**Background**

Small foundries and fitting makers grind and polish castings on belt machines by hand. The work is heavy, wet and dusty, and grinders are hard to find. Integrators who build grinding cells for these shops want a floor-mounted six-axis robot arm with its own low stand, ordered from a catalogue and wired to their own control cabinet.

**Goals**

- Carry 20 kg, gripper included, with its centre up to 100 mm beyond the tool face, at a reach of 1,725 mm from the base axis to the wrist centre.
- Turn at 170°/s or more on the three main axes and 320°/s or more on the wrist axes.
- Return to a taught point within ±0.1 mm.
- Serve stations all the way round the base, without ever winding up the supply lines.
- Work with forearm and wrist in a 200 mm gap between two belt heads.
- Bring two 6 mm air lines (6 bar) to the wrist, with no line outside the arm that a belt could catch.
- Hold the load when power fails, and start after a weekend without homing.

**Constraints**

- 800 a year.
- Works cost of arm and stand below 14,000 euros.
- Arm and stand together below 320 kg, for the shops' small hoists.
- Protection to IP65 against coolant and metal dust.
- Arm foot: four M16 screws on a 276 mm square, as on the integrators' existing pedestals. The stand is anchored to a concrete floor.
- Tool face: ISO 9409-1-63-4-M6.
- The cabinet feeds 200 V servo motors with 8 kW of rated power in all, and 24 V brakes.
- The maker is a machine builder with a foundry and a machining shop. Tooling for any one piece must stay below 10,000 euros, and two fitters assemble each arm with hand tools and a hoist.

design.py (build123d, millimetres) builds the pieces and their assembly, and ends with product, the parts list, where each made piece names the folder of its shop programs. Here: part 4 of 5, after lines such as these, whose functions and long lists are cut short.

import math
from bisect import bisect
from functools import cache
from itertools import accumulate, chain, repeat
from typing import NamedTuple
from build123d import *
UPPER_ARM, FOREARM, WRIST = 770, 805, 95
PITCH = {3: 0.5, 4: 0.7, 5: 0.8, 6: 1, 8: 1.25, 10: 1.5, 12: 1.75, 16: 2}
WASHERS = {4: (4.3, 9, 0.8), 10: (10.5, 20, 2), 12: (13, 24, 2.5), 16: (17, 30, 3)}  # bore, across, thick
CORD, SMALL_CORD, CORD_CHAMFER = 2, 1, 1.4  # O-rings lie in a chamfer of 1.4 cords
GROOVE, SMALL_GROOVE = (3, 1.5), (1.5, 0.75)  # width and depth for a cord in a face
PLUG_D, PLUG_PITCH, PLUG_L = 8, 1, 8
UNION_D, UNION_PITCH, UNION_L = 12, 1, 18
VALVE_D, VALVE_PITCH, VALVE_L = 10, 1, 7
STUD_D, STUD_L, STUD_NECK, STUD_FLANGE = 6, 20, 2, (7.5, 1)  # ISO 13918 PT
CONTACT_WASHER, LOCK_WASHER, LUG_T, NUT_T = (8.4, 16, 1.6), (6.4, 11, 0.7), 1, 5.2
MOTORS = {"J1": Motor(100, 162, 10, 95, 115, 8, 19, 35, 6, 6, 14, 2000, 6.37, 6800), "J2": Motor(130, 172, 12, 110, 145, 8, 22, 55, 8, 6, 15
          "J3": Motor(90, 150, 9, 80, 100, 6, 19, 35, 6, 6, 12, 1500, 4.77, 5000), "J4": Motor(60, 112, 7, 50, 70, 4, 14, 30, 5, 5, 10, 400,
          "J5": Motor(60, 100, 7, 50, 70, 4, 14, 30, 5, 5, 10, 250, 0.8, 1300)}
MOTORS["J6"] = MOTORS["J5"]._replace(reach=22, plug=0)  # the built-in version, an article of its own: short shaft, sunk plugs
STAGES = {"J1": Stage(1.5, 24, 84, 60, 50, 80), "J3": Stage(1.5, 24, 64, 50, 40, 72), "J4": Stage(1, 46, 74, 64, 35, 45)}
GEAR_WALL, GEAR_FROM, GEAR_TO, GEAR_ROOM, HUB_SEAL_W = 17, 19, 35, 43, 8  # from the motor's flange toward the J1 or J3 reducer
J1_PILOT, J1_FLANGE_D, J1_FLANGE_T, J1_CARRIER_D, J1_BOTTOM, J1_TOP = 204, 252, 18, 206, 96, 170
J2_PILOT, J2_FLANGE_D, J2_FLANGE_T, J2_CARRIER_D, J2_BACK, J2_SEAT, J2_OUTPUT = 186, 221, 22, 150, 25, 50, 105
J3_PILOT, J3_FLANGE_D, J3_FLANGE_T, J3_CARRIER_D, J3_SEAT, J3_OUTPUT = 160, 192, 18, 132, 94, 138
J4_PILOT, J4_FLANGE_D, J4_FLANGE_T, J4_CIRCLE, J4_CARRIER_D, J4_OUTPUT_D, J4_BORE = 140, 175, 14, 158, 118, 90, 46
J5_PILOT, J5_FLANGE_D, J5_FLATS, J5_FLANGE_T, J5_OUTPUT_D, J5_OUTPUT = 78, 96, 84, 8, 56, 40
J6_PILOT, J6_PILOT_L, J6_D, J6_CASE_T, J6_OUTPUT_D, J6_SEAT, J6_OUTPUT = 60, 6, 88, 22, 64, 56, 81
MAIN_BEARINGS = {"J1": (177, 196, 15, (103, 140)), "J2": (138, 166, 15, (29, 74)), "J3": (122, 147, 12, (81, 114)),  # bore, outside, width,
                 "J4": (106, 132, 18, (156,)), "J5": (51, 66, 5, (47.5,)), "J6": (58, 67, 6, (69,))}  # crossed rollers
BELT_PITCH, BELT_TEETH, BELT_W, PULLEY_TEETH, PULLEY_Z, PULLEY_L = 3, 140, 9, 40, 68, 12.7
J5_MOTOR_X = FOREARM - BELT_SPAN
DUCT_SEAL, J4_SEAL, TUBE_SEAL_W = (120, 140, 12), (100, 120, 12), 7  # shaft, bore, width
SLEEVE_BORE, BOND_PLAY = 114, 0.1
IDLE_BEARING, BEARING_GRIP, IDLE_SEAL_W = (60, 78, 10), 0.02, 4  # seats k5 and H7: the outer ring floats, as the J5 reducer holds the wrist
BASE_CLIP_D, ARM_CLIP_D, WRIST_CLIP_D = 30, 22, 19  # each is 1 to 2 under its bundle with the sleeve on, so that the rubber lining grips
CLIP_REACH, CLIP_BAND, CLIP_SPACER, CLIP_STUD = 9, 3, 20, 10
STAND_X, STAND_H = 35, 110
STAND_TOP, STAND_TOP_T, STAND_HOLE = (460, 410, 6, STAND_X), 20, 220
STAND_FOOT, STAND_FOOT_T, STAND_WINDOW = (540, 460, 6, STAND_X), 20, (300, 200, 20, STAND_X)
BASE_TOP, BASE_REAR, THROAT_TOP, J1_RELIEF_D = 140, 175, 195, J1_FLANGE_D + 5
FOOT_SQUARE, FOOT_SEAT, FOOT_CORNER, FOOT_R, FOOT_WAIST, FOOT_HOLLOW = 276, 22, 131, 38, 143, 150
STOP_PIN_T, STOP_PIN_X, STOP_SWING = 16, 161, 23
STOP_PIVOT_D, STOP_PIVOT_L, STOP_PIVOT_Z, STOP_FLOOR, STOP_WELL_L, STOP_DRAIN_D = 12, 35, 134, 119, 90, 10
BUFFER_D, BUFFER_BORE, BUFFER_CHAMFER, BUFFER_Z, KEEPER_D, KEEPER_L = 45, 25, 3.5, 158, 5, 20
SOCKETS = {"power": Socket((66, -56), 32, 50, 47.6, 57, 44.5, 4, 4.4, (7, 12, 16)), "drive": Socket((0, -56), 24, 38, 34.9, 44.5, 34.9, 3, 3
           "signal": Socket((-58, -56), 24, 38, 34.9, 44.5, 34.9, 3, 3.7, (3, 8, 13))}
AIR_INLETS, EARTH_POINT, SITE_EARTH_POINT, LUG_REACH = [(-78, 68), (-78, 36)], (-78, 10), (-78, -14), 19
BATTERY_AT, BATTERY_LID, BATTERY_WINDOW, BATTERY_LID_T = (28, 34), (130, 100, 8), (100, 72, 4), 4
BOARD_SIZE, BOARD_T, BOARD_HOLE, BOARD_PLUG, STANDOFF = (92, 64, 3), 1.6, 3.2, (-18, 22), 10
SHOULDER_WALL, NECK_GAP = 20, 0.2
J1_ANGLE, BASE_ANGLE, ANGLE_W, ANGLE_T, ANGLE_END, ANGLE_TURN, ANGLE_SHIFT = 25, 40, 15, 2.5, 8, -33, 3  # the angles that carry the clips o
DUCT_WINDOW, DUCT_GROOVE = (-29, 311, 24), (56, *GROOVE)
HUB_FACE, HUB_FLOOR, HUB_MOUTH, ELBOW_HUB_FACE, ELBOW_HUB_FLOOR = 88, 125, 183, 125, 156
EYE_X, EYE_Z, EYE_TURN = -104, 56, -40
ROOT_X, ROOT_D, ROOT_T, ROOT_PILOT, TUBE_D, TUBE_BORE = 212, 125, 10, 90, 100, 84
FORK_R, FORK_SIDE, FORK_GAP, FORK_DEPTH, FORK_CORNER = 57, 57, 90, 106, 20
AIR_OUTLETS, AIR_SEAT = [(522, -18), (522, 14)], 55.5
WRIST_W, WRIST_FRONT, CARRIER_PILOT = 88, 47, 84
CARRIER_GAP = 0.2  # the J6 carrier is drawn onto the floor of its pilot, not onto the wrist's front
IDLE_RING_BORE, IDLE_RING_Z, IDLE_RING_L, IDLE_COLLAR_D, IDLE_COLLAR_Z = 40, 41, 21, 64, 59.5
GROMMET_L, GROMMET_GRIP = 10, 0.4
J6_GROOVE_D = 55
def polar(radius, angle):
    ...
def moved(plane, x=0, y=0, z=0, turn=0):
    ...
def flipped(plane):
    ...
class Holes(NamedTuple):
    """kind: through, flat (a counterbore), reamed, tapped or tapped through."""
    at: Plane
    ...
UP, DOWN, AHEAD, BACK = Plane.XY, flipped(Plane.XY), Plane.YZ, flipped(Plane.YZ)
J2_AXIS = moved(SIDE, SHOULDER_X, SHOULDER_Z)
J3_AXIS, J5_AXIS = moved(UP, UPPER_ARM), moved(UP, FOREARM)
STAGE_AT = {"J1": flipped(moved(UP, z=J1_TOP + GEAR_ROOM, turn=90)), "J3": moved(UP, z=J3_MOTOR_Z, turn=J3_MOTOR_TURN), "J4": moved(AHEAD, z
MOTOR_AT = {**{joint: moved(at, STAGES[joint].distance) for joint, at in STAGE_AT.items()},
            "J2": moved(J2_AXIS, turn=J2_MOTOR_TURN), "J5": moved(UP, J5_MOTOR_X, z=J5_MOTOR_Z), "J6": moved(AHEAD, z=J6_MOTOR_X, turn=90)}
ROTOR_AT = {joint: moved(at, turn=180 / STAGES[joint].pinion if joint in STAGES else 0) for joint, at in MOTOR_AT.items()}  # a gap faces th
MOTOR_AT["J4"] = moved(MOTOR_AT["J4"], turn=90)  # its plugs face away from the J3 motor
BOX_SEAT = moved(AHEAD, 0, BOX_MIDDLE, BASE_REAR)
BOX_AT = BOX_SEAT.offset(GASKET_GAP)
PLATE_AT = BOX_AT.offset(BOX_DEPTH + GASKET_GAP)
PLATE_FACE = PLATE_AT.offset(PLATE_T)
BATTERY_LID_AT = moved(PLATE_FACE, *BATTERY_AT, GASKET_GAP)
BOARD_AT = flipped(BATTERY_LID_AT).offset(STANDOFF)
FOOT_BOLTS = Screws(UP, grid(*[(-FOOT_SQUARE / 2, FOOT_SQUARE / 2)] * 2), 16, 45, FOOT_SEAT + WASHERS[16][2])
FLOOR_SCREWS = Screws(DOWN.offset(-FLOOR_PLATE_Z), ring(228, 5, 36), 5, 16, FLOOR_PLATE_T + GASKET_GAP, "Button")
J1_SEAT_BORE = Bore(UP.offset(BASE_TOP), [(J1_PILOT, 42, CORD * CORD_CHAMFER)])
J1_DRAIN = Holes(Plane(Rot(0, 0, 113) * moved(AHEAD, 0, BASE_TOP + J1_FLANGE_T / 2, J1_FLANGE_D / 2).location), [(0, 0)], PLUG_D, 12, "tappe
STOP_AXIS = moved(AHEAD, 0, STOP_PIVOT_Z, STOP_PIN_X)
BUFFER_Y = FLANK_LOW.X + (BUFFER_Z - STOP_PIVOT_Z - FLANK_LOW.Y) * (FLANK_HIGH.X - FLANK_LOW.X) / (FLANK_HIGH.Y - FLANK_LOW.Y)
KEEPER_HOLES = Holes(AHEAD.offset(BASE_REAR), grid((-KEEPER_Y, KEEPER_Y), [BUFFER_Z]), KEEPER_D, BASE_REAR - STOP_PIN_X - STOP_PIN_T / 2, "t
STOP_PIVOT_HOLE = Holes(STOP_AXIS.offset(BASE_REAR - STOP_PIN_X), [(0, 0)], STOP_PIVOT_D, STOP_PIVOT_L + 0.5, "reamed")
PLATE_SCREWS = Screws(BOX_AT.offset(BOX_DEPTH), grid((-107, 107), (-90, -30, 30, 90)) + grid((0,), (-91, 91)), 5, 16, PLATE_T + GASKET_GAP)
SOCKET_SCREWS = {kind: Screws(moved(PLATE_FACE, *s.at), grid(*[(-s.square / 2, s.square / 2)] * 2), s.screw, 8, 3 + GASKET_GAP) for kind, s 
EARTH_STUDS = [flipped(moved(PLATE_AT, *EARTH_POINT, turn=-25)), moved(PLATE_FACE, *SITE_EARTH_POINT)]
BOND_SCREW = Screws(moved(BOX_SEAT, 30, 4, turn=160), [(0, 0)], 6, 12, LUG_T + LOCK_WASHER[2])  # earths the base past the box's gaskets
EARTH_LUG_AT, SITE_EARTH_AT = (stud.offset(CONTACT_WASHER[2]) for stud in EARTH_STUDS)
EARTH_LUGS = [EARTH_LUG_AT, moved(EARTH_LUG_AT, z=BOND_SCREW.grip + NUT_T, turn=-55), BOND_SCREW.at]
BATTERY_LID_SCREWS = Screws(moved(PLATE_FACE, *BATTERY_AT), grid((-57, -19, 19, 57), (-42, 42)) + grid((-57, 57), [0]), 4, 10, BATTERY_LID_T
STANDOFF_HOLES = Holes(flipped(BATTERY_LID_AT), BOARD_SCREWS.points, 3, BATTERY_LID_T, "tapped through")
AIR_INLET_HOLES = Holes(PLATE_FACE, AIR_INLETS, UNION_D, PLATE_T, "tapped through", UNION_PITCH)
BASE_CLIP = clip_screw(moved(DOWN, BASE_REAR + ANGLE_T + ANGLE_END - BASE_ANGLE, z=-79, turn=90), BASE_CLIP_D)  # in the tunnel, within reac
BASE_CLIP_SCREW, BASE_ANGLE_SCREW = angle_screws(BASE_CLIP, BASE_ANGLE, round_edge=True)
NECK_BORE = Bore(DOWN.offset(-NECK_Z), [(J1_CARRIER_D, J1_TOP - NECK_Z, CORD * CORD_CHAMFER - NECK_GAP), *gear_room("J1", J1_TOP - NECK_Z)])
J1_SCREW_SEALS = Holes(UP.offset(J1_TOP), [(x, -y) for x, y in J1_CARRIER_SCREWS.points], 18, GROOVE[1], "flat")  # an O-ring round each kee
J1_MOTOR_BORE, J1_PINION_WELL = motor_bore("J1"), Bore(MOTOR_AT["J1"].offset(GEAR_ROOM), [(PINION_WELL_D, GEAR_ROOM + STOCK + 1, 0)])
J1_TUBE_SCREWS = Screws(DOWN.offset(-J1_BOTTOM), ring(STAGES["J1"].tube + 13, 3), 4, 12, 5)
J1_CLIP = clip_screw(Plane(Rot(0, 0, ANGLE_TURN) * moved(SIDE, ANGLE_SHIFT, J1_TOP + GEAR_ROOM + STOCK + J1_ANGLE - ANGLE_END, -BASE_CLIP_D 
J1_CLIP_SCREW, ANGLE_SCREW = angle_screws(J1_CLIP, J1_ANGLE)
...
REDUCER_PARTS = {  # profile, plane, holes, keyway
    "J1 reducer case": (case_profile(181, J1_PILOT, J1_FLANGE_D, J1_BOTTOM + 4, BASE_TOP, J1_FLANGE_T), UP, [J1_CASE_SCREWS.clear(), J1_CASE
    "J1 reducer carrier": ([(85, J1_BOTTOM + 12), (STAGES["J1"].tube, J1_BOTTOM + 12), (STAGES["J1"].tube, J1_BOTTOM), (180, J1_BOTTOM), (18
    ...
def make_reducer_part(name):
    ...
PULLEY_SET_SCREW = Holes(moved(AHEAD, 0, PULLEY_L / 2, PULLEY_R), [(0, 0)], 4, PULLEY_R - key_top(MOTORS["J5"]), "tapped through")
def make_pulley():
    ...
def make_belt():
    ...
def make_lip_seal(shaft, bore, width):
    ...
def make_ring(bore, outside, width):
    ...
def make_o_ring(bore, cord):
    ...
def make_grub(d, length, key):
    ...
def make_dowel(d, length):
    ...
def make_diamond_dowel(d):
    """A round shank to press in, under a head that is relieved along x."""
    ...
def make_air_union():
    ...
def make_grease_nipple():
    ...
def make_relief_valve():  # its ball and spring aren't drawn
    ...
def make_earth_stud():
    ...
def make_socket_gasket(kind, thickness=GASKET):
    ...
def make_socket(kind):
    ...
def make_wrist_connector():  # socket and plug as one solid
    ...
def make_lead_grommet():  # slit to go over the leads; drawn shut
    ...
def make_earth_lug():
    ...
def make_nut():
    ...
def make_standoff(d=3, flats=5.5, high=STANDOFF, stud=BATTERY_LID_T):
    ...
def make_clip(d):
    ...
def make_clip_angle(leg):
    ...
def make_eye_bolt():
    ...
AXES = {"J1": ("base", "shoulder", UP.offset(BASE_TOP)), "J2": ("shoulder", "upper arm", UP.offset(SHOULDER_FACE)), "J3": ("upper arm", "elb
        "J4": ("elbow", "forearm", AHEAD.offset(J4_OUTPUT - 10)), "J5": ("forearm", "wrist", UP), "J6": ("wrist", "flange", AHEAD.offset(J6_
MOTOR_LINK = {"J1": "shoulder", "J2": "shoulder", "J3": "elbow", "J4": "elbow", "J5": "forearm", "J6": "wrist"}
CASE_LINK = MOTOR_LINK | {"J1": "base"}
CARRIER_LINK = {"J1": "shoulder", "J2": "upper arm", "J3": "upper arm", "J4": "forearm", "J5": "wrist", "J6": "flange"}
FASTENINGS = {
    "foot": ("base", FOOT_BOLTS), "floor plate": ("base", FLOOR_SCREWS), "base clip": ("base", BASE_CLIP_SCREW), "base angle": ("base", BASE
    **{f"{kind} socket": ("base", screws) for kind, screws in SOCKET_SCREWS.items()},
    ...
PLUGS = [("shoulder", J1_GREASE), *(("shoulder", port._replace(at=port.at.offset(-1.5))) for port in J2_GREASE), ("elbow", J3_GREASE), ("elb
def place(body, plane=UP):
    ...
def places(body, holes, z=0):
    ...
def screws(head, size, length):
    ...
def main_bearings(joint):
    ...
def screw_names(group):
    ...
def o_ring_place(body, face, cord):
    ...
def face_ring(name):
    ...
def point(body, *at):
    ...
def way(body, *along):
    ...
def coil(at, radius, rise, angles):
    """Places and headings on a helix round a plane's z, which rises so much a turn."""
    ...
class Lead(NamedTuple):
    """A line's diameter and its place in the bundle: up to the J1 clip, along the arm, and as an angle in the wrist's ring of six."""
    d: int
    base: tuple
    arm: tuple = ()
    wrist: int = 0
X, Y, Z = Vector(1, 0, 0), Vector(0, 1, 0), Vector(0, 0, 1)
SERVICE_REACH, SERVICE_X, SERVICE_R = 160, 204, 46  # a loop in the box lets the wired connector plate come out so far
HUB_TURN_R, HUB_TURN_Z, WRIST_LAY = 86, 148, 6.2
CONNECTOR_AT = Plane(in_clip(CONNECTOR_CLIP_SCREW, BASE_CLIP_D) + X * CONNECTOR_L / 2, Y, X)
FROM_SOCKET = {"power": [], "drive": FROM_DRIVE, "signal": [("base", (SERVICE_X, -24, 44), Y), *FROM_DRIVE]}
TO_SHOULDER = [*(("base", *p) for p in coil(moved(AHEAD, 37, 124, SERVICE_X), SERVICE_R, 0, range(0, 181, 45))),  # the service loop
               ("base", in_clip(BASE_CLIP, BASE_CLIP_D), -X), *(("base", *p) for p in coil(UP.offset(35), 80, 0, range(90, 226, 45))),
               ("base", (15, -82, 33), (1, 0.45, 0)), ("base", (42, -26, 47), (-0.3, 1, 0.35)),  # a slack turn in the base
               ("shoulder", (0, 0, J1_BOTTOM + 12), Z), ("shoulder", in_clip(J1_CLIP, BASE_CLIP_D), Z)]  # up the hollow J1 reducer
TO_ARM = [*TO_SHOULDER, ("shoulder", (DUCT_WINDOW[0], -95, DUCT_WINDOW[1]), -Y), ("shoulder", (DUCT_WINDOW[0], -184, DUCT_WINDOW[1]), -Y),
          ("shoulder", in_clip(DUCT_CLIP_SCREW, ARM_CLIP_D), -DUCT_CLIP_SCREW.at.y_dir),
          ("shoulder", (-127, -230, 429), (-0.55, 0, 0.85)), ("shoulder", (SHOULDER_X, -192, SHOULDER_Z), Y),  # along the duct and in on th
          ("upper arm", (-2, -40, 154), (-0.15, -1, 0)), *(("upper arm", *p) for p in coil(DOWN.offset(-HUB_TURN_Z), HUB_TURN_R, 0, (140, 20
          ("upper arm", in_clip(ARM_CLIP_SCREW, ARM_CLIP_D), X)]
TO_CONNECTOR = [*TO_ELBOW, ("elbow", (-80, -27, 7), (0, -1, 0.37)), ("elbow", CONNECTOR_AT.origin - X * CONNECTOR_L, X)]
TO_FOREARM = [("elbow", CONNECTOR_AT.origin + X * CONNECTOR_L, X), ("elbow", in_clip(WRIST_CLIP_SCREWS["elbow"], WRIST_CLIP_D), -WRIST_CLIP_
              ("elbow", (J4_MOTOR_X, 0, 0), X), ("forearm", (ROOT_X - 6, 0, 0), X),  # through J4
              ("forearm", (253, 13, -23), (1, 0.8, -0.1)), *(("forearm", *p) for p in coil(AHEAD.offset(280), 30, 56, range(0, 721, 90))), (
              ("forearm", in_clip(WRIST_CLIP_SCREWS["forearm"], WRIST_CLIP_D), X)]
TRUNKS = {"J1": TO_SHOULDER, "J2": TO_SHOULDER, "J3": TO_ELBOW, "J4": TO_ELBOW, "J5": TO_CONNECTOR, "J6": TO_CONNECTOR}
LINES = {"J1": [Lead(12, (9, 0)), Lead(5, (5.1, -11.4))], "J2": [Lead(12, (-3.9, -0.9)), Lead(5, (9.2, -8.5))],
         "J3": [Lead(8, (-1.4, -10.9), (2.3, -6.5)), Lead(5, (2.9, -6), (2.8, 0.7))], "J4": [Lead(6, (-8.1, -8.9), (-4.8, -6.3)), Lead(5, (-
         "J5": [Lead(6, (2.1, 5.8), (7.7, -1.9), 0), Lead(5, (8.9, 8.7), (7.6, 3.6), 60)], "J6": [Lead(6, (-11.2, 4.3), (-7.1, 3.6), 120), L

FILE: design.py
AIR_LINES, EARTH_LINE = [Lead(6, (-3.1, 8.8), (-2.7, -0.6), 240), Lead(6, (2.2, 11.8), (3.3, 7.2), 300)], Lead(4, (-11.8, -5.5), (-0.7, 4.1))
WRIST_LOOP, WRIST_LOOP_AT, WRIST_LOOP_RISE = 28, moved(DOWN, FOREARM - 80, z=FORK_SIDE + 8), 9  # the J6 leads make a slack turn under the fork cover


def station(body, at, along):
    return [body, point(body, at), way(body, along)]


def in_trunk(trunk, offsets):
    stations, across = [], Vector(way(trunk[0][0], Y))
    for (body, at, along), offset in zip(trunk, offsets):
        along = Vector(way(body, along))
        if stations and (bend := Vector(stations[-1][2]).cross(along)).length > 1e-6:
            across = across.rotate(Axis((0, 0, 0), bend), Vector(stations[-1][2]).get_angle(along))
        stations.append([body, list(Vector(point(body, at)) + across * offset[0] + along.cross(across) * offset[1]), list(along)])
    return stations


def at_socket(kind, y=0, z=0, out=1):
    return "base", PLATE_FACE.from_local_coords((*SOCKETS[kind].at, -14)) + Vector(0, y, z), -X * out


def at_lug(body, lug, out):
    return body, lug.from_local_coords((LUG_REACH, 0, 2.8)), lug.x_dir * out


def line(lead, finish, start, trunk, end):
    """A line of the bundle; those of the wrist are in two lengths, on either side of the wrist connector."""
    joining = in_trunk([trunk[0], *start[::-1]], repeat(lead.base))[:0:-1]
    first = [*joining, *in_trunk(trunk, chain([lead.base] * len(TO_SHOULDER), repeat(lead.arm)))]
    runs = [first, [*in_trunk(TO_FOREARM, repeat(polar(WRIST_LAY, lead.wrist))), *end]] if trunk is TO_CONNECTOR else [[*first, *end]]
    return [{"d": lead.d, "finish": finish, "through": run} for run in runs]


def motor_cables(joint, k):
    """k = 0: power and brake; k = 1: encoder."""
    motor, at, link = MOTORS[joint], MOTOR_AT[joint], MOTOR_LINK[joint]
    plug = at.from_local_coords(plug_places(motor)[k])
    aside = at.y_dir * plug_places(motor)[k].Y
    enters = {"J3": at.z_dir, "J4": at.z_dir, "J5": at.x_dir, "J6": at.x_dir}.get(joint, -at.z_dir)
    loop = coil(WRIST_LOOP_AT, WRIST_LOOP + 3 - 6 * k, WRIST_LOOP_RISE, range(-90, 271, 90))
    branch = {"J2": [station(link, Vector(-72, 24, 384) + aside, (-0.6, 0.15, 0.8))],
              "J3": [station(link, Vector(-80, 0, -44) + aside, -Z), station(link, Vector(-30, 8, -84) + aside, X)],
              "J4": [station(link, Vector(-78, -30, -18) + aside, (0, -1, -0.45)), station(link, Vector(-44, -60, -24) + aside, X)],
              "J6": [station("forearm", (J5_MOTOR_X - 20, 20 - 6 * k, WRIST_LOOP_AT.origin.Z), X), *(station("forearm", *p) for p in loop),
                     station("forearm", (FOREARM - 28, 4 - 8 * k, WRIST_LOOP_AT.origin.Z - WRIST_LOOP_RISE), X), station(link, (plug.X, plug.Y, -IDLE_RING_Z - GROMMET_L), Z)]}.get(joint, [])
    end = station(link, plug - enters * (motor.plug / 2 if joint in ("J5", "J6") else 0.12 * motor.frame), enters)
    socket = "signal" if k else "drive" if TRUNKS[joint] is TO_SHOULDER else "power"
    return line(LINES[joint][k], ("black rubber", "green rubber")[k], [at_socket(socket), *FROM_SOCKET[socket]], TRUNKS[joint], [*branch, end])


def air_tubes(k):
    inlet, outlet = PLATE_FACE.from_local_coords((*AIR_INLETS[k], -UNION_L)), AIR_OUTLET_HOLES.at.from_local_coords((*AIR_OUTLETS[k], -UNION_L))
    down = ("base", (SERVICE_X + 14, inlet.Y - 8 * k, 104), -Z)
    tubes = line(AIR_LINES[k], "blue plastic", [down, *FROM_SOCKET["signal"]], TO_CONNECTOR, [station("forearm", outlet, Y)])
    tubes[0]["through"].insert(0, station("base", inlet, -X))
    return tubes


def harness():
    battery = [("base", BOARD_AT.from_local_coords((*BOARD_PLUG, BOARD_T + 7)), -X), ("base", (226, -8, 150), Z), ("base", (226, -48, 150), -Z), at_socket("signal", 0, 15, -1)]  # long enough for the lid to come off
    brakes = [at_socket("power", -18, -8), ("base", (228, 30, 36), -Y), at_socket("drive", 10, -11, -1)]
    earth = [at_socket("power", -14, 14), ("base", (234, 10, 90), (0, -1, 0.15)), at_lug("base", EARTH_LUGS[0], -1)]
    bond = [at_lug("base", EARTH_LUGS[1], 1), ("base", (224, -58, 190), -X), ("base", (194, -92, 150), -Z), at_lug("base", EARTH_LUGS[2], -1)]  # with a service loop of its own
    in_box = [(3, "red", battery), (4, "black", brakes), (4, "yellow", earth), (4, "yellow", bond)]
    return [*(cable for joint in MOTOR_LINK for k in (0, 1) for cable in motor_cables(joint, k)), *air_tubes(0), *air_tubes(1),
            *({"d": d, "finish": f"{colour} rubber", "through": [station(*spot) for spot in run]} for d, colour, run in in_box),
            *line(EARTH_LINE, "yellow rubber", [at_socket("power")], TO_ARM, [station("upper arm", (238, 34, 140), (0, 1, -0.5)), station(*at_lug("upper arm", ARM_EARTH_SCREW.at, -1))])]


# ======== Order of assembly ========

def put(copies, body, along, travel):
    return {"put": [copies] if isinstance(copies, str) else copies, "from": way(body, along), "travel": travel}


def fasten(*groups):
    return [put(screw_names(g), FASTENINGS[g][0], FASTENINGS[g][1].at.z_dir, FASTENINGS[g][1].length + 2) for g in groups]


def put_round(copies, body, *moves):
    return {"put": copies, "path": [[Vector(move).length * c for c in way(body, move)] for move in moves]}


def numbered(name, *numbers):
    return [f"{name}-{k}" for k in numbers]


def bearing_copies(joint):
    return [f"{joint} main bearing-{k + 1}" for k in range(len(MAIN_BEARINGS[joint][3]))]


def reducer(joint):
    return [f"{joint} reducer {part}-1" for part in ("case", "carrier", "input")] + bearing_copies(joint)


def motor_copies(joint):
    return [f"{joint} {part}-1" for part in ("motor", "rotor", "brake", "encoder")]


def geared_motor(joint, pinion, washer, o_ring):
    """The motor gets its pinion on the bench and goes in with it."""
    link, out = MOTOR_LINK[joint], MOTOR_AT[joint].z_dir
    return [{"group": f"{joint} drive", "steps": [{"put": motor_copies(joint)}, put(o_ring, link, out, 45), put(pinion, link, out, 45), put(washer, link, out, 10), *fasten(f"{joint} shaft end")]},
            put(f"@{joint} drive", link, -out, 260), *fasten(f"{joint} motor")]


def threads(*features):
    return [{"male": False, "d": f.d, "pitch": f.pitch, "from": list(f.at.from_local_coords((*p, 0))), "to": list(f.at.from_local_coords((*p, -f.depth)))} for f in features if "tapped" in f.kind for p in f.points]


def male(d, pitch, length):
    return [{"male": True, "d": d, "pitch": pitch, "from": [0, 0, 0], "to": [0, 0, -length]}]


def hinge(name, on, moves, body, plane):
    return {"name": name, "type": "hinge", "on": on, "moves": moves, "at": point(body, plane.origin), "axis": way(body, plane.z_dir)}


def bought(name, material, finish, grams, **more):
    return {"bought": name, "material": material, "finish": finish, "grams": grams, **more}

if __name__ == "__main__":
    pinion, fork_cover, fork_gasket, pulley, washers = make_pinion(), make_fork_cover(), make_fork_gasket(), make_pulley(), {size: make_ring(*sizes) for size, sizes in WASHERS.items()}
    arm_clip, wrist_clip, spacer, earth_lug, lock_washer = make_clip(ARM_CLIP_D), make_clip(WRIST_CLIP_D), make_standoff(6, 10, CLIP_SPACER, CLIP_STUD), make_earth_lug(), make_ring(*LOCK_WASHER)
    base_clip, nut, stud, contact_washer, buffer, keeper = make_clip(BASE_CLIP_D), make_nut(), make_earth_stud(), make_ring(*CONTACT_WASHER), make_stop_buffer(), make_grub(KEEPER_D, KEEPER_L, 2.5)
    washer, small_washer, screw_seal, blank = make_ring(6.6, 22, 2), make_ring(5.5, 18, 2), make_o_ring(J1_SCREW_SEALS.d - 2 * CORD, CORD), make_grub(6, 6, 3)
    plug, set_screw, union, standoff, dowel, small_dowel = make_grub(PLUG_D, PLUG_L, 4), make_grub(4, 8, 2), make_air_union(), make_standoff(), make_diamond_dowel(8), make_diamond_dowel(4)
    lug_places = [*(place("base", at) for at in EARTH_LUGS), place("upper arm", ARM_EARTH_SCREW.at)]
    nut_places = [place("base", EARTH_LUGS[0].offset(BOND_SCREW.grip)), place("shoulder", flipped(J1_CLIP_SCREW.at)), place("base", flipped(BASE_CLIP_SCREW.at)),
                  place("base", EARTH_LUGS[1].offset(BOND_SCREW.grip)), place("base", SITE_EARTH_AT.offset(LOCK_WASHER[2]))]
    dowels = [*((d.d, place(CARRIER_LINK[j], (d.turned_round() if j in DOWEL_HOLDERS else d).facing())) for j, d in DOWELS.items()),
              (DUCT_DOWELS[1].d, place("shoulder", DUCT_DOWELS[1].facing(DUCT_DOWELS[0].point))),
              (ROOT_DOWEL.d, place("forearm", ROOT_DOWEL.facing())), (NOSE_CAP_DOWEL.d, place("elbow", NOSE_CAP_DOWEL.facing()))]
    pulley_places = [place("forearm", moved(UP, x, z=PULLEY_Z)) for x in (J5_MOTOR_X, FOREARM)]
    assembly = Compound(children=[
        Pos(0, 0, 0) * make_stand_foot(),  # Stand foot-1
        Pos(STAND_X, 0, STAND_FOOT_T) * make_stand_column(),  # Stand column-1
        Pos(0, 0, STAND_H - STAND_TOP_T) * make_stand_top(),  # Stand top-1
        place("base") * make_base(),  # Base-1
        *[at * washers[16] for at in places("base", FOOT_BOLTS, FOOT_SEAT)],  # Washer M16
        place("base", FLOOR_SCREWS.at) * make_floor_gasket(),  # Floor gasket-1
        place("base", lid_at(FLOOR_SCREWS)) * make_floor_plate(),  # Floor plate-1
        place("base", BOX_SEAT) * make_box_gasket(),  # Box gasket-1
        place("base", STOP_AXIS.offset(BASE_REAR - STOP_PIN_X - STOP_PIVOT_HOLE.depth)) * make_dowel(STOP_PIVOT_D, STOP_PIVOT_L),  # Stop pivot-1
        place("base", moved(STOP_AXIS, z=-STOP_PIN_T / 2, turn=STOP_SWING)) * make_stop_pin(),  # Stop pin-1
        *[place("base", moved(AHEAD, y, BUFFER_Z, STOP_PIN_X - STOP_PIN_T / 2)) * buffer for y in (-BUFFER_Y, BUFFER_Y)],  # Stop buffer
        *[at * keeper for at in places("base", KEEPER_HOLES, -0.5)],  # Buffer screw
        *[place("base", at) * stud for at in EARTH_STUDS],  # Earth stud
        *[place("base", at) * contact_washer for at in EARTH_STUDS],  # Earth washer
        *[at * earth_lug for at in lug_places],  # Earth lug
        *[at * lock_washer for at in (*(lug * Pos(0, 0, LUG_T) for lug in lug_places), place("base", SITE_EARTH_AT))],  # Earth lock washer
        *[at * nut for at in nut_places],  # Nut M6
        *[at * base_clip for at in (place("base", BASE_CLIP.at), place("shoulder", J1_CLIP.at), place("elbow", CONNECTOR_CLIP_SCREW.at))],  # Base harness clip
        place("base", BASE_CLIP.at) * make_clip_angle(BASE_ANGLE),  # Base clip angle-1
        place("shoulder", J1_CLIP.at) * make_clip_angle(J1_ANGLE),  # Clip angle-1
        place("base", BOX_AT) * make_connector_box(),  # Connector box-1
        place("base", PLATE_SCREWS.at) * make_plate_gasket(),  # Plate gasket-1
        place("base", PLATE_AT) * make_connector_plate(),  # Connector plate-1
        place("base", SOCKET_SCREWS["power"].at) * make_socket_gasket("power"),  # Power socket gasket-1
        place("base", lid_at(SOCKET_SCREWS["power"])) * make_socket("power"),  # Power socket-1
        place("base", SOCKET_SCREWS["drive"].at) * make_socket_gasket("drive"),  # Drive socket gasket-1
        place("base", lid_at(SOCKET_SCREWS["drive"])) * make_socket("drive"),  # Drive socket-1
        place("base", SOCKET_SCREWS["signal"].at) * make_socket_gasket("signal"),  # Signal socket gasket-1
        place("base", lid_at(SOCKET_SCREWS["signal"])) * make_socket("signal"),  # Signal socket-1
        place("base", BATTERY_LID_SCREWS.at) * make_battery_gasket(),  # Battery gasket-1
        place("base", BATTERY_LID_AT) * make_battery_lid(),  # Battery lid-1
        *[at * standoff for at in places("base", STANDOFF_HOLES)],  # Standoff
        place("base", BOARD_AT) * make_battery_board(),  # Battery board-1
        place("base") * make_reducer_part("J1 reducer case"),  # J1 reducer case-1
        o_ring_place("base", J1_SEAT_BORE.at, CORD) * make_o_ring(J1_PILOT, CORD),  # J1 case O-ring-1
        o_ring_place("shoulder", NECK_BORE.at.offset(NECK_GAP), CORD) * make_o_ring(J1_CARRIER_D, CORD),  # J1 carrier O-ring-1
        *[at * screw_seal for at in places("shoulder", J1_SCREW_SEALS, -GROOVE[1] / 2)],  # J1 screw O-ring
        *main_bearings("J1"),  # J1 main bearing
        place("shoulder") * make_reducer_part("J1 reducer carrier"),  # J1 reducer carrier-1
        place("shoulder") * make_reducer_part("J1 reducer input"),  # J1 reducer input-1
        place("shoulder", STAGE_AT["J1"]) * make_j1_centre_gear(),  # J1 centre gear-1
        place("shoulder", STAGE_AT["J1"].offset(GEAR_WALL - HUB_SEAL_W)) * make_lip_seal(STAGES["J1"].hub, STAGES["J1"].seal, HUB_SEAL_W),  # J1 lip seal-1
        place("shoulder", J1_TUBE_SCREWS.at) * make_j1_guard_tube(),  # J1 guard tube-1
        place("shoulder") * make_shoulder(),  # Shoulder-1
        place("shoulder", MOTOR_AT["J1"]) * make_motor("J1"),  # J1 motor-1
        place("shoulder", MOTOR_AT["J1"]) * make_brake("J1"),  # J1 brake-1
        place("shoulder", MOTOR_AT["J1"]) * make_encoder("J1"),  # J1 encoder-1
        place("shoulder", ROTOR_AT["J1"]) * make_rotor("J1"),  # J1 rotor-1
        o_ring_place("shoulder", J1_MOTOR_BORE.at, SMALL_CORD) * make_o_ring(MOTORS["J1"].pilot, SMALL_CORD),  # J1 pilot O-ring-1
        place("shoulder", MOTOR_AT["J2"]) * make_motor("J2"),  # J2 motor-1
        place("shoulder", MOTOR_AT["J2"]) * make_brake("J2"),  # J2 brake-1
        place("shoulder", MOTOR_AT["J2"]) * make_encoder("J2"),  # J2 encoder-1
        place("shoulder", ROTOR_AT["J2"]) * make_rotor("J2"),  # J2 rotor-1
        o_ring_place("shoulder", J2_MOTOR_BORE.at, SMALL_CORD) * make_o_ring(MOTORS["J2"].pilot, SMALL_CORD),  # J2 pilot O-ring-1
        o_ring_place("shoulder", J2_CASE_SCREWS.at, CORD) * make_o_ring(J2_PILOT, CORD),  # J2 case O-ring-1
        place("shoulder") * make_reducer_part("J2 reducer case"),  # J2 reducer case-1
        *main_bearings("J2"),  # J2 main bearing
        place("shoulder") * make_reducer_part("J2 reducer input"),  # J2 reducer input-1
        place("shoulder", SHOULDER_COVER_SCREWS.at) * make_shoulder_rim_gasket(),  # Shoulder rim gasket-1
        place("shoulder", COVER_LEDGE) * make_shoulder_edge_gasket(),  # Shoulder edge gasket-1
        place("shoulder", DUCT_GROOVE_AT.offset(-DUCT_GROOVE[2] / 2)) * make_o_ring(DUCT_GROOVE[0] - CORD, CORD),  # Duct O-ring-1
        place("shoulder") * make_shoulder_cover(),  # Shoulder cover-1
        place("shoulder") * make_cable_duct(),  # Cable duct-1
        place("shoulder", J2_AXIS) * make_seal_sleeve(),  # Seal sleeve-1
        place("shoulder", DUCT_LID_SCREWS.at) * make_duct_gasket(),  # Duct gasket-1
        place("shoulder", lid_at(DUCT_LID_SCREWS)) * make_duct_lid(),  # Duct lid-1
        place("upper arm") * make_reducer_part("J2 reducer carrier"),  # J2 reducer carrier-1
        place("upper arm") * make_upper_arm(),  # Upper arm-1
        *[at * washers[12] for at in places("upper arm", J2_OUTPUT_SCREWS, HUB_FLOOR - J2_OUTPUT)],  # Washer M12
        *[at * washers[10] for at in places("upper arm", J3_OUTPUT_SCREWS, ELBOW_HUB_FLOOR - J3_OUTPUT)],  # Washer M10
        face_ring("J2 grease"),  # J2 grease O-ring-1
        face_ring("J2 carrier"),  # J2 carrier O-ring-1
        face_ring("J3 carrier"),  # J3 carrier O-ring-1
        place("upper arm", DOWN.offset(-HUB_MOUTH)) * make_lip_seal(*DUCT_SEAL),  # Duct lip seal-1
        *[place(body, screw.at) * arm_clip for body, screw in map(FASTENINGS.get, ("arm clip", "duct clip", "J3 clip"))],  # Arm harness clip
        place("upper arm", HATCH_SCREWS.at) * make_hatch_gasket(),  # Hatch gasket-1
        place("upper arm", lid_at(HATCH_SCREWS)) * make_arm_hatch(),  # Arm hatch-1
        place("upper arm", CAP_FACE) * make_cap_gasket(),  # Cap gasket-1
        place("upper arm", lid_at(CAP_SCREWS)) * make_elbow_cap(),  # Elbow cap-1
        place("upper arm", J3_TUBE_SCREWS.at) * make_j3_guard_tube(),  # J3 guard tube-1
        place("upper arm") * make_reducer_part("J3 reducer carrier"),  # J3 reducer carrier-1
        place("elbow") * make_reducer_part("J3 reducer case"),  # J3 reducer case-1
        *main_bearings("J3"),  # J3 main bearing
        place("elbow") * make_reducer_part("J3 reducer input"),  # J3 reducer input-1
        o_ring_place("elbow", J3_CASE_SCREWS.at, CORD) * make_o_ring(J3_PILOT, CORD),  # J3 case O-ring-1
        place("elbow", STAGE_AT["J3"]) * make_j3_centre_gear(),  # J3 centre gear-1
        place("elbow", STAGE_AT["J3"].offset(GEAR_WALL - HUB_SEAL_W)) * make_lip_seal(STAGES["J3"].hub, STAGES["J3"].seal, HUB_SEAL_W),  # J3 lip seal-1
        place("elbow") * make_elbow(),  # Elbow-1
        place("elbow", ELBOW_COVER_SCREWS.at) * make_elbow_rim_gasket(),  # Elbow rim gasket-1
        place("elbow", ELBOW_WALL) * make_elbow_edge_gasket(),  # Elbow edge gasket-1
        place("elbow") * make_elbow_cover(),  # Elbow cover-1
        place("elbow", moved(EYE_HOLE.at, turn=-EYE_TURN)) * make_eye_bolt(),  # Eye bolt-1
        places("elbow", NIPPLE_HOLE)[0] * make_grease_nipple(),  # Grease nipple-1
        places("elbow", VALVE_HOLE)[0] * make_relief_valve(),  # Relief valve-1
        place("elbow", MOTOR_AT["J3"]) * make_motor("J3"),  # J3 motor-1
        place("elbow", MOTOR_AT["J3"]) * make_brake("J3"),  # J3 brake-1
        place("elbow", MOTOR_AT["J3"]) * make_encoder("J3"),  # J3 encoder-1
        place("elbow", ROTOR_AT["J3"]) * make_rotor("J3"),  # J3 rotor-1
        o_ring_place("elbow", J3_MOTOR_BORE.at, SMALL_CORD) * make_o_ring(MOTORS["J3"].pilot, SMALL_CORD),  # J3 pilot O-ring-1
        place("elbow", MOTOR_AT["J4"]) * make_motor("J4"),  # J4 motor-1
        place("elbow", MOTOR_AT["J4"]) * make_brake("J4"),  # J4 brake-1
        place("elbow", MOTOR_AT["J4"]) * make_encoder("J4"),  # J4 encoder-1
        place("elbow", ROTOR_AT["J4"]) * make_rotor("J4"),  # J4 rotor-1
        place("forearm", MOTOR_AT["J5"]) * make_motor("J5"),  # J5 motor-1
        place("forearm", MOTOR_AT["J5"]) * make_brake("J5"),  # J5 brake-1
        place("forearm", MOTOR_AT["J5"]) * make_encoder("J5"),  # J5 encoder-1
        place("forearm", ROTOR_AT["J5"]) * make_rotor("J5"),  # J5 rotor-1
        place("elbow", CONNECTOR_AT) * make_wrist_connector(),  # Wrist connector-1
        o_ring_place("elbow", J4_MOTOR_BORE.at, SMALL_CORD) * make_o_ring(MOTORS["J4"].pilot, SMALL_CORD),  # J4 pilot O-ring-1
        *[place(MOTOR_LINK[j], ROTOR_AT[j]) * pinion for j in ("J1", "J3")],  # Pinion
        *[place(MOTOR_LINK[j], END_SCREWS[j].at.offset(1)) * washer for j in ("J1", "J3")],  # Washer M6
        place("elbow", ROTOR_AT["J4"]) * make_j4_pinion(),  # J4 pinion-1
        *[place(MOTOR_LINK[j], END_SCREWS[j].at.offset(1)) * small_washer for j in ("J4", "J6")],  # Washer M5
        place("elbow", J4_GEAR_SCREWS.at) * make_j4_gear(),  # J4 gear-1
        place("elbow") * make_reducer_part("J4 reducer case"),  # J4 reducer case-1
        *main_bearings("J4"),  # J4 main bearing
        place("elbow") * make_reducer_part("J4 reducer input"),  # J4 reducer input-1
        place("elbow", AHEAD) * make_nose_cap(),  # Nose cap-1
        o_ring_place("elbow", NOSE_CAP_SCREWS.at, CORD) * make_o_ring(J4_FLANGE_D, CORD),  # Nose O-ring-1
        place("elbow", NOSE_SEAL_AT) * make_lip_seal(*J4_SEAL),  # J4 lip seal-1
        place("elbow", J4_TUBE_BORE.at.offset(-J4_TUBE_BORE.steps[1][1])) * make_lip_seal(J4_TUBE - BOND_PLAY, STAGES["J4"].seal, TUBE_SEAL_W),  # J4 tube seal-1
        place("forearm") * make_reducer_part("J4 reducer carrier"),  # J4 reducer carrier-1
        place("forearm", AHEAD) * make_j4_flange(),  # J4 flange-1
        place("forearm", AHEAD) * make_j4_guard_tube(),  # J4 guard tube-1
        place("forearm") * make_forearm(),  # Forearm-1
        o_ring_place("forearm", ROOT_BORE.at, SMALL_CORD) * make_o_ring(ROOT_PILOT, SMALL_CORD),  # Root O-ring-1
        o_ring_place("forearm", J5_SEAT_BORE.at, SMALL_CORD) * make_o_ring(J5_PILOT, SMALL_CORD),  # J5 case O-ring-1
        *[place(body, holes.at) * spacer for body, holes in SPACER_HOLES.items()],  # Clip spacer
        *[place(body, screw.at) * wrist_clip for body, screw in WRIST_CLIP_SCREWS.items()],  # Wrist harness clip
        *[place("forearm", s.at) * fork_gasket for s in FORK_COVER_SCREWS],  # Fork gasket
        *[place("forearm", lid_at(s)) * fork_cover for s in FORK_COVER_SCREWS],  # Fork cover
        place("forearm", MOTOR_AT["J5"]) * make_slide_plate(),  # Slide plate-1
        *[at * washers[4] for at in places("forearm", SLIDE_SCREWS, SLIDE_T)],  # Washer M4
        place("forearm", BLOCK_SCREWS.at) * make_tension_block(),  # Tension block-1
        *[at * pulley for at in pulley_places],  # Pulley
        *[at * moved(AHEAD, 0, PULLEY_L / 2, key_top(MOTORS["J5"]) + 8).location * set_screw for at in pulley_places],  # Set screw
        pulley_places[0] * Pos(0, 0, PULLEY_L / 2) * make_belt(),  # Belt-1
        place("forearm") * make_reducer_part("J5 reducer case"),  # J5 reducer case-1
        *main_bearings("J5"),  # J5 main bearing
        place("forearm") * make_reducer_part("J5 reducer input"),  # J5 reducer input-1
        place("forearm", flipped(J5_AXIS).offset(FORK_GAP / 2)) * make_lip_seal(spigot(IDLE_BEARING[0]), IDLE_BEARING[1], IDLE_SEAL_W),  # Idle lip seal-1
        place("forearm", J5_AXIS.offset(-IDLE_COLLAR_Z)) * make_ring(66.2, IDLE_BEARING[1], IDLE_BEARING[2]),  # Idle bearing outer ring-1
        place("wrist", UP.offset(-IDLE_COLLAR_Z)) * make_ring(IDLE_BEARING[0], 66, IDLE_BEARING[2]),  # Idle bearing inner ring-1
        place("wrist") * make_reducer_part("J5 reducer carrier"),  # J5 reducer carrier-1
        place("wrist") * make_wrist_body(),  # Wrist body-1
        place("wrist", IDLE_RING_SCREWS.at) * make_idle_ring(),  # Idle ring-1
        place("wrist", UP.offset(-IDLE_RING_Z)) * make_lead_grommet(),  # Lead grommet-1
        place("wrist", AHEAD) * make_j6_carrier(),  # J6 carrier-1
        o_ring_place("wrist", CARRIER_BORE.at.offset(CARRIER_GAP), SMALL_CORD) * make_o_ring(CARRIER_PILOT, SMALL_CORD),  # Carrier O-ring-1
        place("wrist", MOTOR_AT["J6"].offset(SMALL_GROOVE[1] / 2)) * make_o_ring(J6_GROOVE_D - SMALL_CORD, SMALL_CORD),  # J6 pilot O-ring-1
        o_ring_place("wrist", AHEAD.offset(J6_SEAT), SMALL_CORD) * make_o_ring(J6_PILOT, SMALL_CORD),  # J6 case O-ring-1
        place("wrist", MOTOR_AT["J6"]) * make_motor("J6"),  # J6 motor-1
        place("wrist", MOTOR_AT["J6"]) * make_brake("J6"),  # J6 brake-1
        place("wrist", MOTOR_AT["J6"]) * make_encoder("J6"),  # J6 encoder-1
        place("wrist", ROTOR_AT["J6"]) * make_rotor("J6"),  # J6 rotor-1
        place("wrist") * make_reducer_part("J6 reducer case"),  # J6 reducer case-1
        *main_bearings("J6"),  # J6 main bearing
        place("wrist") * make_reducer_part("J6 reducer input"),  # J6 reducer input-1
        place("flange") * make_reducer_part("J6 reducer carrier"),  # J6 reducer carrier-1
        place("flange", AHEAD) * make_tool_flange(),  # Tool flange-1
        *[at * plug for body, holes in PLUGS for at in places(body, holes)],  # Grease plug
        *[at * blank for holes in ARM_MOUNT_HOLES for at in places("upper arm", holes)],  # Blanking screw
        *[at * union for at in places("base", AIR_INLET_HOLES) + places("forearm", AIR_OUTLET_HOLES)],  # Air union
        place("shoulder", DUCT_DOWELS[0].facing()) * make_dowel(8, 16),  # Duct dowel-1
        *[at * dowel for d, at in dowels if d == 8],  # Dowel 8
        *[at * small_dowel for d, at in dowels if d == 4],  # Dowel 4
        *screws("Button", 5, 12),  # Button screw M5x12
        *screws("Button", 5, 16),  # Button screw M5x16
        *screws("Button", 6, 12),  # Button screw M6x12
        *screws("Button", 6, 16),  # Button screw M6x16
        *screws("Cap", 3, 6),  # Cap screw M3x6
        *screws("Cap", 3, 8),  # Cap screw M3x8
        *screws("Cap", 4, 8),  # Cap screw M4x8
        *screws("Cap", 4, 10),  # Cap screw M4x10
        *screws("Cap", 4, 12),  # Cap screw M4x12
        *screws("Cap", 4, 14),  # Cap screw M4x14
        *screws("Cap", 4, 16),  # Cap screw M4x16
        *screws("Cap", 4, 20),  # Cap screw M4x20
        *screws("Cap", 4, 30),  # Cap screw M4x30
        *screws("Cap", 4, 35),  # Cap screw M4x35
        *screws("Cap", 5, 12),  # Cap screw M5x12
        *screws("Cap", 5, 16),  # Cap screw M5x16
        *screws("Cap", 5, 20),  # Cap screw M5x20
        *screws("Cap", 6, 12),  # Cap screw M6x12
        *screws("Cap", 6, 20),  # Cap screw M6x20
        *screws("Cap", 6, 30),  # Cap screw M6x30
        *screws("Cap", 6, 50),  # Cap screw M6x50
        *screws("Cap", 6, 80),  # Cap screw M6x80
        *screws("Cap", 8, 20),  # Cap screw M8x20
        *screws("Cap", 8, 25),  # Cap screw M8x25
        *screws("Cap", 8, 30),  # Cap screw M8x30
        *screws("Cap", 8, 50),  # Cap screw M8x50
        *screws("Cap", 10, 25),  # Cap screw M10x25
        *screws("Cap", 10, 35),  # Cap screw M10x35
        *screws("Cap", 10, 40),  # Cap screw M10x40
        *screws("Cap", 12, 40),  # Cap screw M12x40
        *screws("Cap", 12, 80),  # Cap screw M12x80
        *screws("Cap", 16, 45),  # Cap screw M16x45
    ])

    WHITE = "#e4e2d8 paint"
    MADE = {("ductile iron", WHITE): ["Base", "Shoulder"],
            ("aluminium A356", WHITE): ["Connector box", "Shoulder cover", "Cable duct", "Duct lid", "Upper arm", "Elbow cap", "Elbow", "Elbow cover", "Forearm", "Fork cover", "Wrist body"],
            ("mild steel S235", WHITE): ["Floor plate", "Connector plate", "Battery lid", "Arm hatch"],
            ("mild steel S235", "#4a4a48 paint"): ["Stand foot", "Stand column", "Stand top"],
            ("case-hardening steel 16MnCr5", "ground steel"): ["Pinion", "J1 centre gear", "J3 centre gear", "J4 pinion", "J4 gear"],
            ("alloy steel 42CrMo4", WHITE): ["Stop pin"], ("mild steel S235", "zinc steel"): ["Stop buffer"], ("steel C45", "blackened steel"): ["Tool flange"],
            ("stainless steel 420", "ground steel"): ["Seal sleeve", "J4 guard tube", "Idle ring"], ("stainless steel 420", WHITE): ["J4 flange"],  # lip seals run on these: 50 HRC, plunge-ground
            ("aluminium 6061-T6", WHITE): ["J6 carrier", "Nose cap"], ("aluminium 6061-T6", "aluminium"): ["Slide plate", "Tension block"], ("acetal (POM)", "black plastic"): ["J1 guard tube", "J3 guard tube"],
            ("rubber NBR", "black rubber"): [f"{name} gasket" for name in ("Floor", "Box", "Plate", "Battery", "Shoulder rim", "Duct", "Hatch", "Cap", "Elbow rim", "Fork")],
            ("foam", "black rubber"): ["Shoulder edge gasket", "Elbow edge gasket"], ("FR4", "green"): ["Battery board"]}
    REDUCERS = {"J1": ("hollow cycloidal reducer with main bearings for 2450 N m (4900 in a stop), sealed at output and bore, 35 to 1, 980 N m, bore 53", WHITE, (5300, 11300, 1700, 600)),
                "J2": ("two-stage cycloidal reducer with main bearings and seal, 121 to 1, 1225 N m", "grey steel", (5600, 7050, 450, 620)),
                "J3": ("hollow cycloidal reducer with main bearings, sealed at output and bore, 50 to 1, 490 N m, bore 43", "grey steel", (3350, 4100, 1300, 400)),
                "J4": ("strain wave reducer, sealed short hollow unit 40 with crossed roller bearing for 849 N m (1700 in a stop), 50 to 1, 137 N m, bore 46", "grey steel", (2700, 1600, 300, 700)),
                "J5": ("strain wave reducer, sealed flat unit 25 with crossed roller bearing and input shaft, 80 to 1, 45 N m", "grey steel", (470, 240, 180, 50)),
                "J6": ("strain wave reducer, sealed short high-torque unit 20 with crossed roller bearing, 50 to 1, 33 N m", WHITE, (545, 265, 150, 40))}  # grams of case, carrier, input and one bearing

    O_RINGS = {**{f"{j} pilot": (MOTORS[j].pilot, SMALL_CORD) for j in ("J1", "J2", "J3", "J4")}, **{name: (d - CORD, CORD) for name, (d, _) in FACE_RINGS.items()},
               "J1 case": (J1_PILOT, CORD), "J1 carrier": (J1_CARRIER_D, CORD), "Root": (ROOT_PILOT, SMALL_CORD), "J5 case": (J5_PILOT, SMALL_CORD), "J6 case": (J6_PILOT, SMALL_CORD),
               "J2 case": (J2_PILOT, CORD), "J3 case": (J3_PILOT, CORD), "Nose": (J4_FLANGE_D, CORD), "Carrier": (CARRIER_PILOT, SMALL_CORD), "Duct": (DUCT_GROOVE[0] - CORD, CORD),
               "J6 pilot": (J6_GROOVE_D - SMALL_CORD, SMALL_CORD), "J1 screw": (J1_SCREW_SEALS.d - 2 * CORD, CORD)}
    LIP_SEALS = {**{f"{j} lip": (STAGES[j].hub, STAGES[j].seal, HUB_SEAL_W) for j in ("J1", "J3")}, "Duct lip": DUCT_SEAL, "J4 lip": J4_SEAL, "J4 tube": (J4_TUBE, STAGES["J4"].seal, TUBE_SEAL_W),
                 "Idle lip": (*IDLE_BEARING[:2], IDLE_SEAL_W)}  # those of the duct and the idle ring are packed with grease between their lips
    DOWEL_COPY = dict(zip(DOWELS, numbered("Dowel 8", 1, 2, 3) + numbered("Dowel 4", 1, 2, 3)))
    SPUR_PAIRS = {"J1": ["Pinion-1", "J1 centre gear-1"], "J3": ["Pinion-2", "J3 centre gear-1"], "J4": ["J4 pinion-1", "J4 gear-1"]}

    pieces = {name: {"folder": name.lower().replace(" ", "_"), "material": material, "finish": finish} for (material, finish), names in MADE.items() for name in names}
    for joint, (name, finish, grams) in REDUCERS.items():
        for part, mass in zip(("case", "carrier", "input"), grams):
            pieces[f"{joint} reducer {part}"] = bought(name, "alloy steel", finish if part == "case" else "bright steel", mass, threads=threads(*REDUCER_PARTS[f"{joint} reducer {part}"][2]))
        pieces[f"{joint} main bearing"] = bought(name, "bearing steel", "ground steel", grams[3])
        motor, (case, rotor, brake, encoder) = MOTORS[joint], (copy[:-2] for copy in motor_copies(joint))
        name = (f"AC servo motor 200 V {motor.watts} W, {motor.torque} N m, to {5000 if motor.frame > 60 else 6000} rpm, frame {motor.frame}, {motor.length} long, with 24 V brake of {1.2 * motor.torque:.1f} N m, "
                f"17-bit absolute encoder, oil seal, keyed shaft {motor.shaft} x {motor.reach} and {'plugs' if motor.plug else 'sunk plugs (built-in version)'}")
        pieces[case] = bought(name, "aluminium", "black paint", 0.55 * motor.grams)
        pieces[brake] = bought(name, "steel", "dark grey paint", 0.17 * motor.grams)
        pieces[encoder] = bought(name, "PBT-GF30", "red plastic", 0.03 * motor.grams)
        pieces[rotor] = bought(name, "steel", "bright steel", 0.25 * motor.grams, threads=threads(shaft_thread(motor)))
    pieces |= {s.name: {"bought": f"{'ISO4762' if s.head == 'Cap' else 'ISO7380'} M{s.size}x{s.length}", "finish": "blackened steel" if s.size > 8 else "zinc steel"} for _, s in FASTENINGS.values()}
    pieces |= {f"{name} O-ring": {"bought": f"ORING {bore}x{cord}"} for name, (bore, cord) in O_RINGS.items()}
    pieces |= {f"{name} seal": bought(f"rotary shaft seal {d} x {bore} x {w}, type AS, fkm", "rubber", "black rubber", round(d * w / 12)) for name, (d, bore, w) in LIP_SEALS.items()}
    pieces |= {f"Idle bearing {part} ring": bought("thin section bearing 60 x 78 x 10, sealed, 11.4 kN", "bearing steel", "ground steel", 52) for part in ("outer", "inner")}
    pieces |= {f"{name} harness clip": bought(f"P-clip {d} mm, rubber-lined steel, M6", "zinc steel", "zinc steel", 22) for name, d in (("Base", BASE_CLIP_D), ("Arm", ARM_CLIP_D), ("Wrist", WRIST_CLIP_D))}
    pieces |= {f"{kind.title()} socket gasket": bought(f"flange gasket for shell {s.size}, 1 thick", "rubber", "black rubber", 1.5) for kind, s in SOCKETS.items()}
    pieces |= {f"Washer M{size}": {"bought": f"ISO7089 M{size}"} for size in WASHERS}  # 300 HV
    pieces |= {"Power socket": bought("circular flange connector, shell 32, keyed, 500 V, 7 contacts of 23 A and 28 of 13 A", "aluminium", "nickel", 160),
               "Drive socket": bought("circular flange connector, shell 24, keyed, 500 V, 7 contacts of 46 A", "aluminium", "nickel", 110),
               "Wrist connector": bought("circular inline connector, socket and plug, keyed, 250 V, 24 contacts of 7.5 A, two air ways for 6 mm tube", "aluminium", "nickel", 90),
               "Lead grommet": bought("slit cable grommet 40 x 10, holes for 6 and 5 mm, nbr", "rubber", "black rubber", 15),
               "Signal socket": bought("circular flange connector, shell 24, keyed, 200 V, 24 contacts of 13 A", "aluminium", "nickel", 85),
               "Standoff": bought("male-female hexagon standoff M3 x 10 + 3", "brass", "brass", 2, threads=male(3, PITCH[3], BATTERY_LID_T) + threads(Holes(UP.offset(STANDOFF), [(0, 0)], 3, 6, "tapped"))),
               "Clip spacer": bought("male-female hexagon standoff M6 x 20 + 10", "steel", "zinc steel", 13, threads=male(6, PITCH[6], CLIP_STUD) + threads(Holes(UP.offset(CLIP_SPACER), [(0, 0)], 6, 12, "tapped"))),
               "Air union": bought("push-in bulkhead union M12 x 1, 6 mm tube, 10 bar", "brass", "nickel", 20, threads=male(UNION_D, UNION_PITCH, UNION_L)),
               "Eye bolt": bought("eye bolt DIN580 M16, 700 kg, steel C15E", "forged steel C15E", WHITE, 273, threads=male(16, PITCH[16], 27)),
               "Grease nipple": bought("short cone-head lubricator M8x1, 9 across flats", "steel", "zinc steel", 4, threads=male(PLUG_D, PLUG_PITCH, 5.5)),
               "Relief valve": bought("grease relief valve M10x1, opens at 0.3 bar, 12 across flats", "steel", "zinc steel", 10, threads=male(VALVE_D, VALVE_PITCH, VALVE_L)),
               "Earth stud": bought("weld stud M6 x 20, ISO 13918 PT, steel 4.8, copper plated", "mild steel S235", "copper plated steel", 3.7,
                                    threads=[{"male": True, "d": STUD_D, "pitch": PITCH[STUD_D], "from": [0, 0, STUD_NECK], "to": [0, 0, STUD_L]}]),
               "Earth washer": {"bought": "ISO7089 M8", "finish": "zinc steel"}, "Buffer screw": {"bought": f"ISO4026 M{KEEPER_D}x{KEEPER_L}"},
               "Grease plug": bought("taper screw plug DIN906 M8x1, steel, hexagon socket 4", "mild steel S235", "zinc steel", 2.5, threads=male(PLUG_D, PLUG_PITCH, PLUG_L)),
               "Washer M6": bought("large washer DIN440 M6, 22 x 2", "steel", "zinc steel", 5), "Washer M5": bought("large washer DIN440 M5, 18 x 2", "steel", "zinc steel", 4),
               "Pulley": bought("timing pulley HTD 3M, 40 teeth, 9 mm belt, no hub, bore 14, keyway", "aluminium 6061", "aluminium", 32, threads=threads(PULLEY_SET_SCREW)),
               "Belt": bought("timing belt round-tooth 3 mm, 9 wide, endless, 420 long, 140 teeth", "rubber", "black rubber", 8, flexible=True),
               "Earth lug": bought("crimp lug M6 for 4 mm2, tinned", "copper", "tin", 2), "Earth lock washer": bought("toothed lock washer DIN6798 M6", "spring steel", "zinc steel", 0.4),
               "Clip angle": bought("angle bracket 25 x 25 x 15, 2.5 thick, two holes 6.6", "steel", "zinc steel", 13),
               "Base clip angle": bought("angle bracket 40 x 40 x 15, 2.5 thick, two holes 6.6", "steel", "zinc steel", 21),
               "Stop pivot": bought(f"hardened dowel pin {STOP_PIVOT_D} x {STOP_PIVOT_L}, m6, ISO 8734 type A", "hardened steel, 60 HRC", "ground steel", 31),
               "Blanking screw": {"bought": "ISO4026 M6x6", "finish": "blackened steel"},
               "Nut M6": {"bought": "ISO4032 M6"}, "Set screw": {"bought": "ISO4026 M4x8"}, "Duct dowel": {"bought": "ISO2338 8x16"}}
    pieces |= {f"Dowel {d}": bought(f"diamond locating pin {d} x {2 * d}, hardened and ground, shank p6, relieved head {spigot(d)}", "hardened steel", "ground steel", grams) for d, grams in ((8, 5), (4, 0.6))}

    J1_SEALS, DUCT_PINS = numbered("J1 screw O-ring", *range(1, len(J1_SCREW_SEALS.points) + 1)), ["Duct dowel-1", "Dowel 8-4"]
    bodies = {"base": ["Base-1"], "stop pin": ["Stop pin-1"],
              "shoulder": ["Shoulder-1", "Shoulder cover-1", "Shoulder rim gasket-1", "Shoulder edge gasket-1", "Duct O-ring-1", "Cable duct-1", "Duct gasket-1", "Duct lid-1", "J1 lip seal-1", "J1 guard tube-1", "J1 reducer carrier-1", "J2 reducer case-1", "J1 motor-1", "J2 motor-1",
                           "Base harness clip-2", "Clip angle-1", "Nut M6-2", "Arm harness clip-2", "J1 carrier O-ring-1", "J1 pilot O-ring-1", "J2 pilot O-ring-1", "J2 case O-ring-1", DOWEL_COPY["J1"], *numbered("Grease plug", 1, 2, 3, 4),
                           "Seal sleeve-1", *J1_SEALS, *DUCT_PINS],
              "upper arm": ["Upper arm-1", "J2 reducer carrier-1", "J3 reducer carrier-1", "Duct lip seal-1", "Arm harness clip-1", "Hatch gasket-1", "Arm hatch-1", "Cap gasket-1", "Elbow cap-1", "J3 guard tube-1", DOWEL_COPY["J2"], DOWEL_COPY["J3"],
                            *numbered("Grease plug", 9, 10), "Earth lug-4", "Earth lock washer-4", *numbered("Blanking screw", 1, 2, 3, 4)],
              "elbow": ["Elbow-1", "Elbow cover-1", "Elbow rim gasket-1", "Elbow edge gasket-1", "Eye bolt-1", "Grease nipple-1", "J3 reducer case-1", "J4 reducer case-1", "J3 motor-1", "J4 motor-1", "J3 case O-ring-1", "J3 pilot O-ring-1", "J4 pilot O-ring-1",
                        "J3 lip seal-1", "J4 lip seal-1", "J4 tube seal-1", "Clip spacer-1", "Wrist harness clip-1", *numbered("Grease plug", 5, 6, 7, 8), "Arm harness clip-3", "Base harness clip-3", "Wrist connector-1",
                        "Nose cap-1", "Nose O-ring-1", "Dowel 4-5", "Relief valve-1"],
              "forearm": ["Forearm-1", "J4 reducer carrier-1", "J4 flange-1", "J4 guard tube-1", "J5 motor-1", "Slide plate-1", "Tension block-1", "Belt-1", "J5 reducer case-1", "Idle bearing outer ring-1", DOWEL_COPY["J4"],
                          "Root O-ring-1", "J5 case O-ring-1", "Clip spacer-2", "Wrist harness clip-2", *numbered("Fork gasket", 1, 2), *numbered("Fork cover", 1, 2), *numbered("Air union", 3, 4), "Idle lip seal-1", "Dowel 4-4"],
              "wrist": ["Wrist body-1", "J5 reducer carrier-1", "Idle ring-1", "Idle bearing inner ring-1", "Lead grommet-1", "J6 carrier-1", "Carrier O-ring-1", "J6 pilot O-ring-1", "J6 case O-ring-1", "J6 motor-1", "J6 reducer case-1", DOWEL_COPY["J5"]],
              "flange": ["Tool flange-1", "J6 reducer carrier-1", DOWEL_COPY["J6"]],
              "J1 input": ["J1 reducer input-1", "J1 centre gear-1"], "J1 rotor": ["J1 rotor-1", "Pinion-1", "Washer M6-1"], "J2 rotor": ["J2 rotor-1", "J2 reducer input-1"],
              "J3 input": ["J3 reducer input-1", "J3 centre gear-1"], "J3 rotor": ["J3 rotor-1", "Pinion-2", "Washer M6-2"],
              "J4 input": ["J4 reducer input-1", "J4 gear-1"], "J4 rotor": ["J4 rotor-1", "J4 pinion-1", "Washer M5-1"],
              "J5 input": ["J5 reducer input-1", "Pulley-2", "Set screw-2"], "J5 rotor": ["J5 rotor-1", "Pulley-1", "Set screw-1"], "J6 rotor": ["J6 rotor-1", "J6 reducer input-1", "Washer M5-2"]}
    J2_WASHERS, J3_WASHERS, SLIDE_WASHERS = ([f"Washer M{s.size}-{k + 1}" for k in range(len(s.points))] for s in (J2_OUTPUT_SCREWS, J3_OUTPUT_SCREWS, SLIDE_SCREWS))
    bodies["upper arm"] += J2_WASHERS + J3_WASHERS + [f"{name} O-ring-1" for name in FACE_RINGS]
    bodies["forearm"] += SLIDE_WASHERS
    for group, (body, _) in FASTENINGS.items():
        bodies[body] += screw_names(group)
    for joint in AXES:
        bodies[MOTOR_LINK[joint]] += motor_copies(joint)[2:]
        bodies[CASE_LINK[joint]] += bearing_copies(joint)

    base_steps = [
        {"put": ["Base-1"]}, put("J1 case O-ring-1", "base", Z, 70), put(reducer("J1"), "base", Z, 130), *fasten("J1 case"), put("Grease plug-11", "base", J1_DRAIN.at.z_dir, 12),
        put(DOWEL_COPY["J1"], "base", Z, 20), put("J1 centre gear-1", "base", Z, 50), *fasten("J1 gear"), put(["J1 carrier O-ring-1", *J1_SEALS], "base", Z, 60),
        {"group": "sealed shoulder", "steps": [{"put": ["Shoulder-1"]}, put("J1 lip seal-1", "base", -Z, 60)]}, put("@sealed shoulder", "base", Z, 80), *fasten("J1 carrier"),
        put("J1 guard tube-1", "base", -Z, 230), *fasten("J1 tube"),
        put(numbered("Stop buffer", 1, 2), "base", Z, 62), put(numbered("Buffer screw", 1, 2), "base", X, 24), put("Stop pin-1", "base", Z, 80), put("Stop pivot-1", "base", X, 40),
        put("Box gasket-1", "base", X, 20), put("Connector box-1", "base", X, 120), *fasten("box")]
    shoulder_steps = [
        put(numbered("Grease plug", 1, 2), "shoulder", Z, 12), *(put(f"Grease plug-{k}", "shoulder", port.at.z_dir, 14) for k, port in enumerate(J2_GREASE, 3)),
        {"group": "J2 gearing", "steps": [{"put": reducer("J2")}, put(DOWEL_COPY["J2"], "shoulder", -Y, 20)]},  # pressed with the carrier's back on an anvil
        put("J2 case O-ring-1", "shoulder", -Y, 120), put("@J2 gearing", "shoulder", -Y, 140), *fasten("J2 case"),
        put("J2 pilot O-ring-1", "shoulder", Y, 20), put(motor_copies("J2"), "shoulder", Y, 70), *fasten("J2 motor", "J2 shaft end"),
        put(["J2 grease O-ring-1", "J2 carrier O-ring-1"], "upper arm", Z, 20), put("Upper arm-1", "upper arm", Z, 80), put(J2_WASHERS, "upper arm", Z, 70), *fasten("J2 carrier"), put(numbered("Grease plug", 9, 10), "upper arm", Z, 70),
        put(["Duct lip seal-1", *numbered("Blanking screw", 1, 2, 3, 4)], "upper arm", Z, 30), put([*DUCT_PINS, "Duct O-ring-1"], "shoulder", -Y, 20),
        {"group": "duct", "steps": [{"put": ["Cable duct-1"]}, put("Seal sleeve-1", "shoulder", Y, 50)]}, put("@duct", "shoulder", -Y, 50), *fasten("duct", "duct inside")]
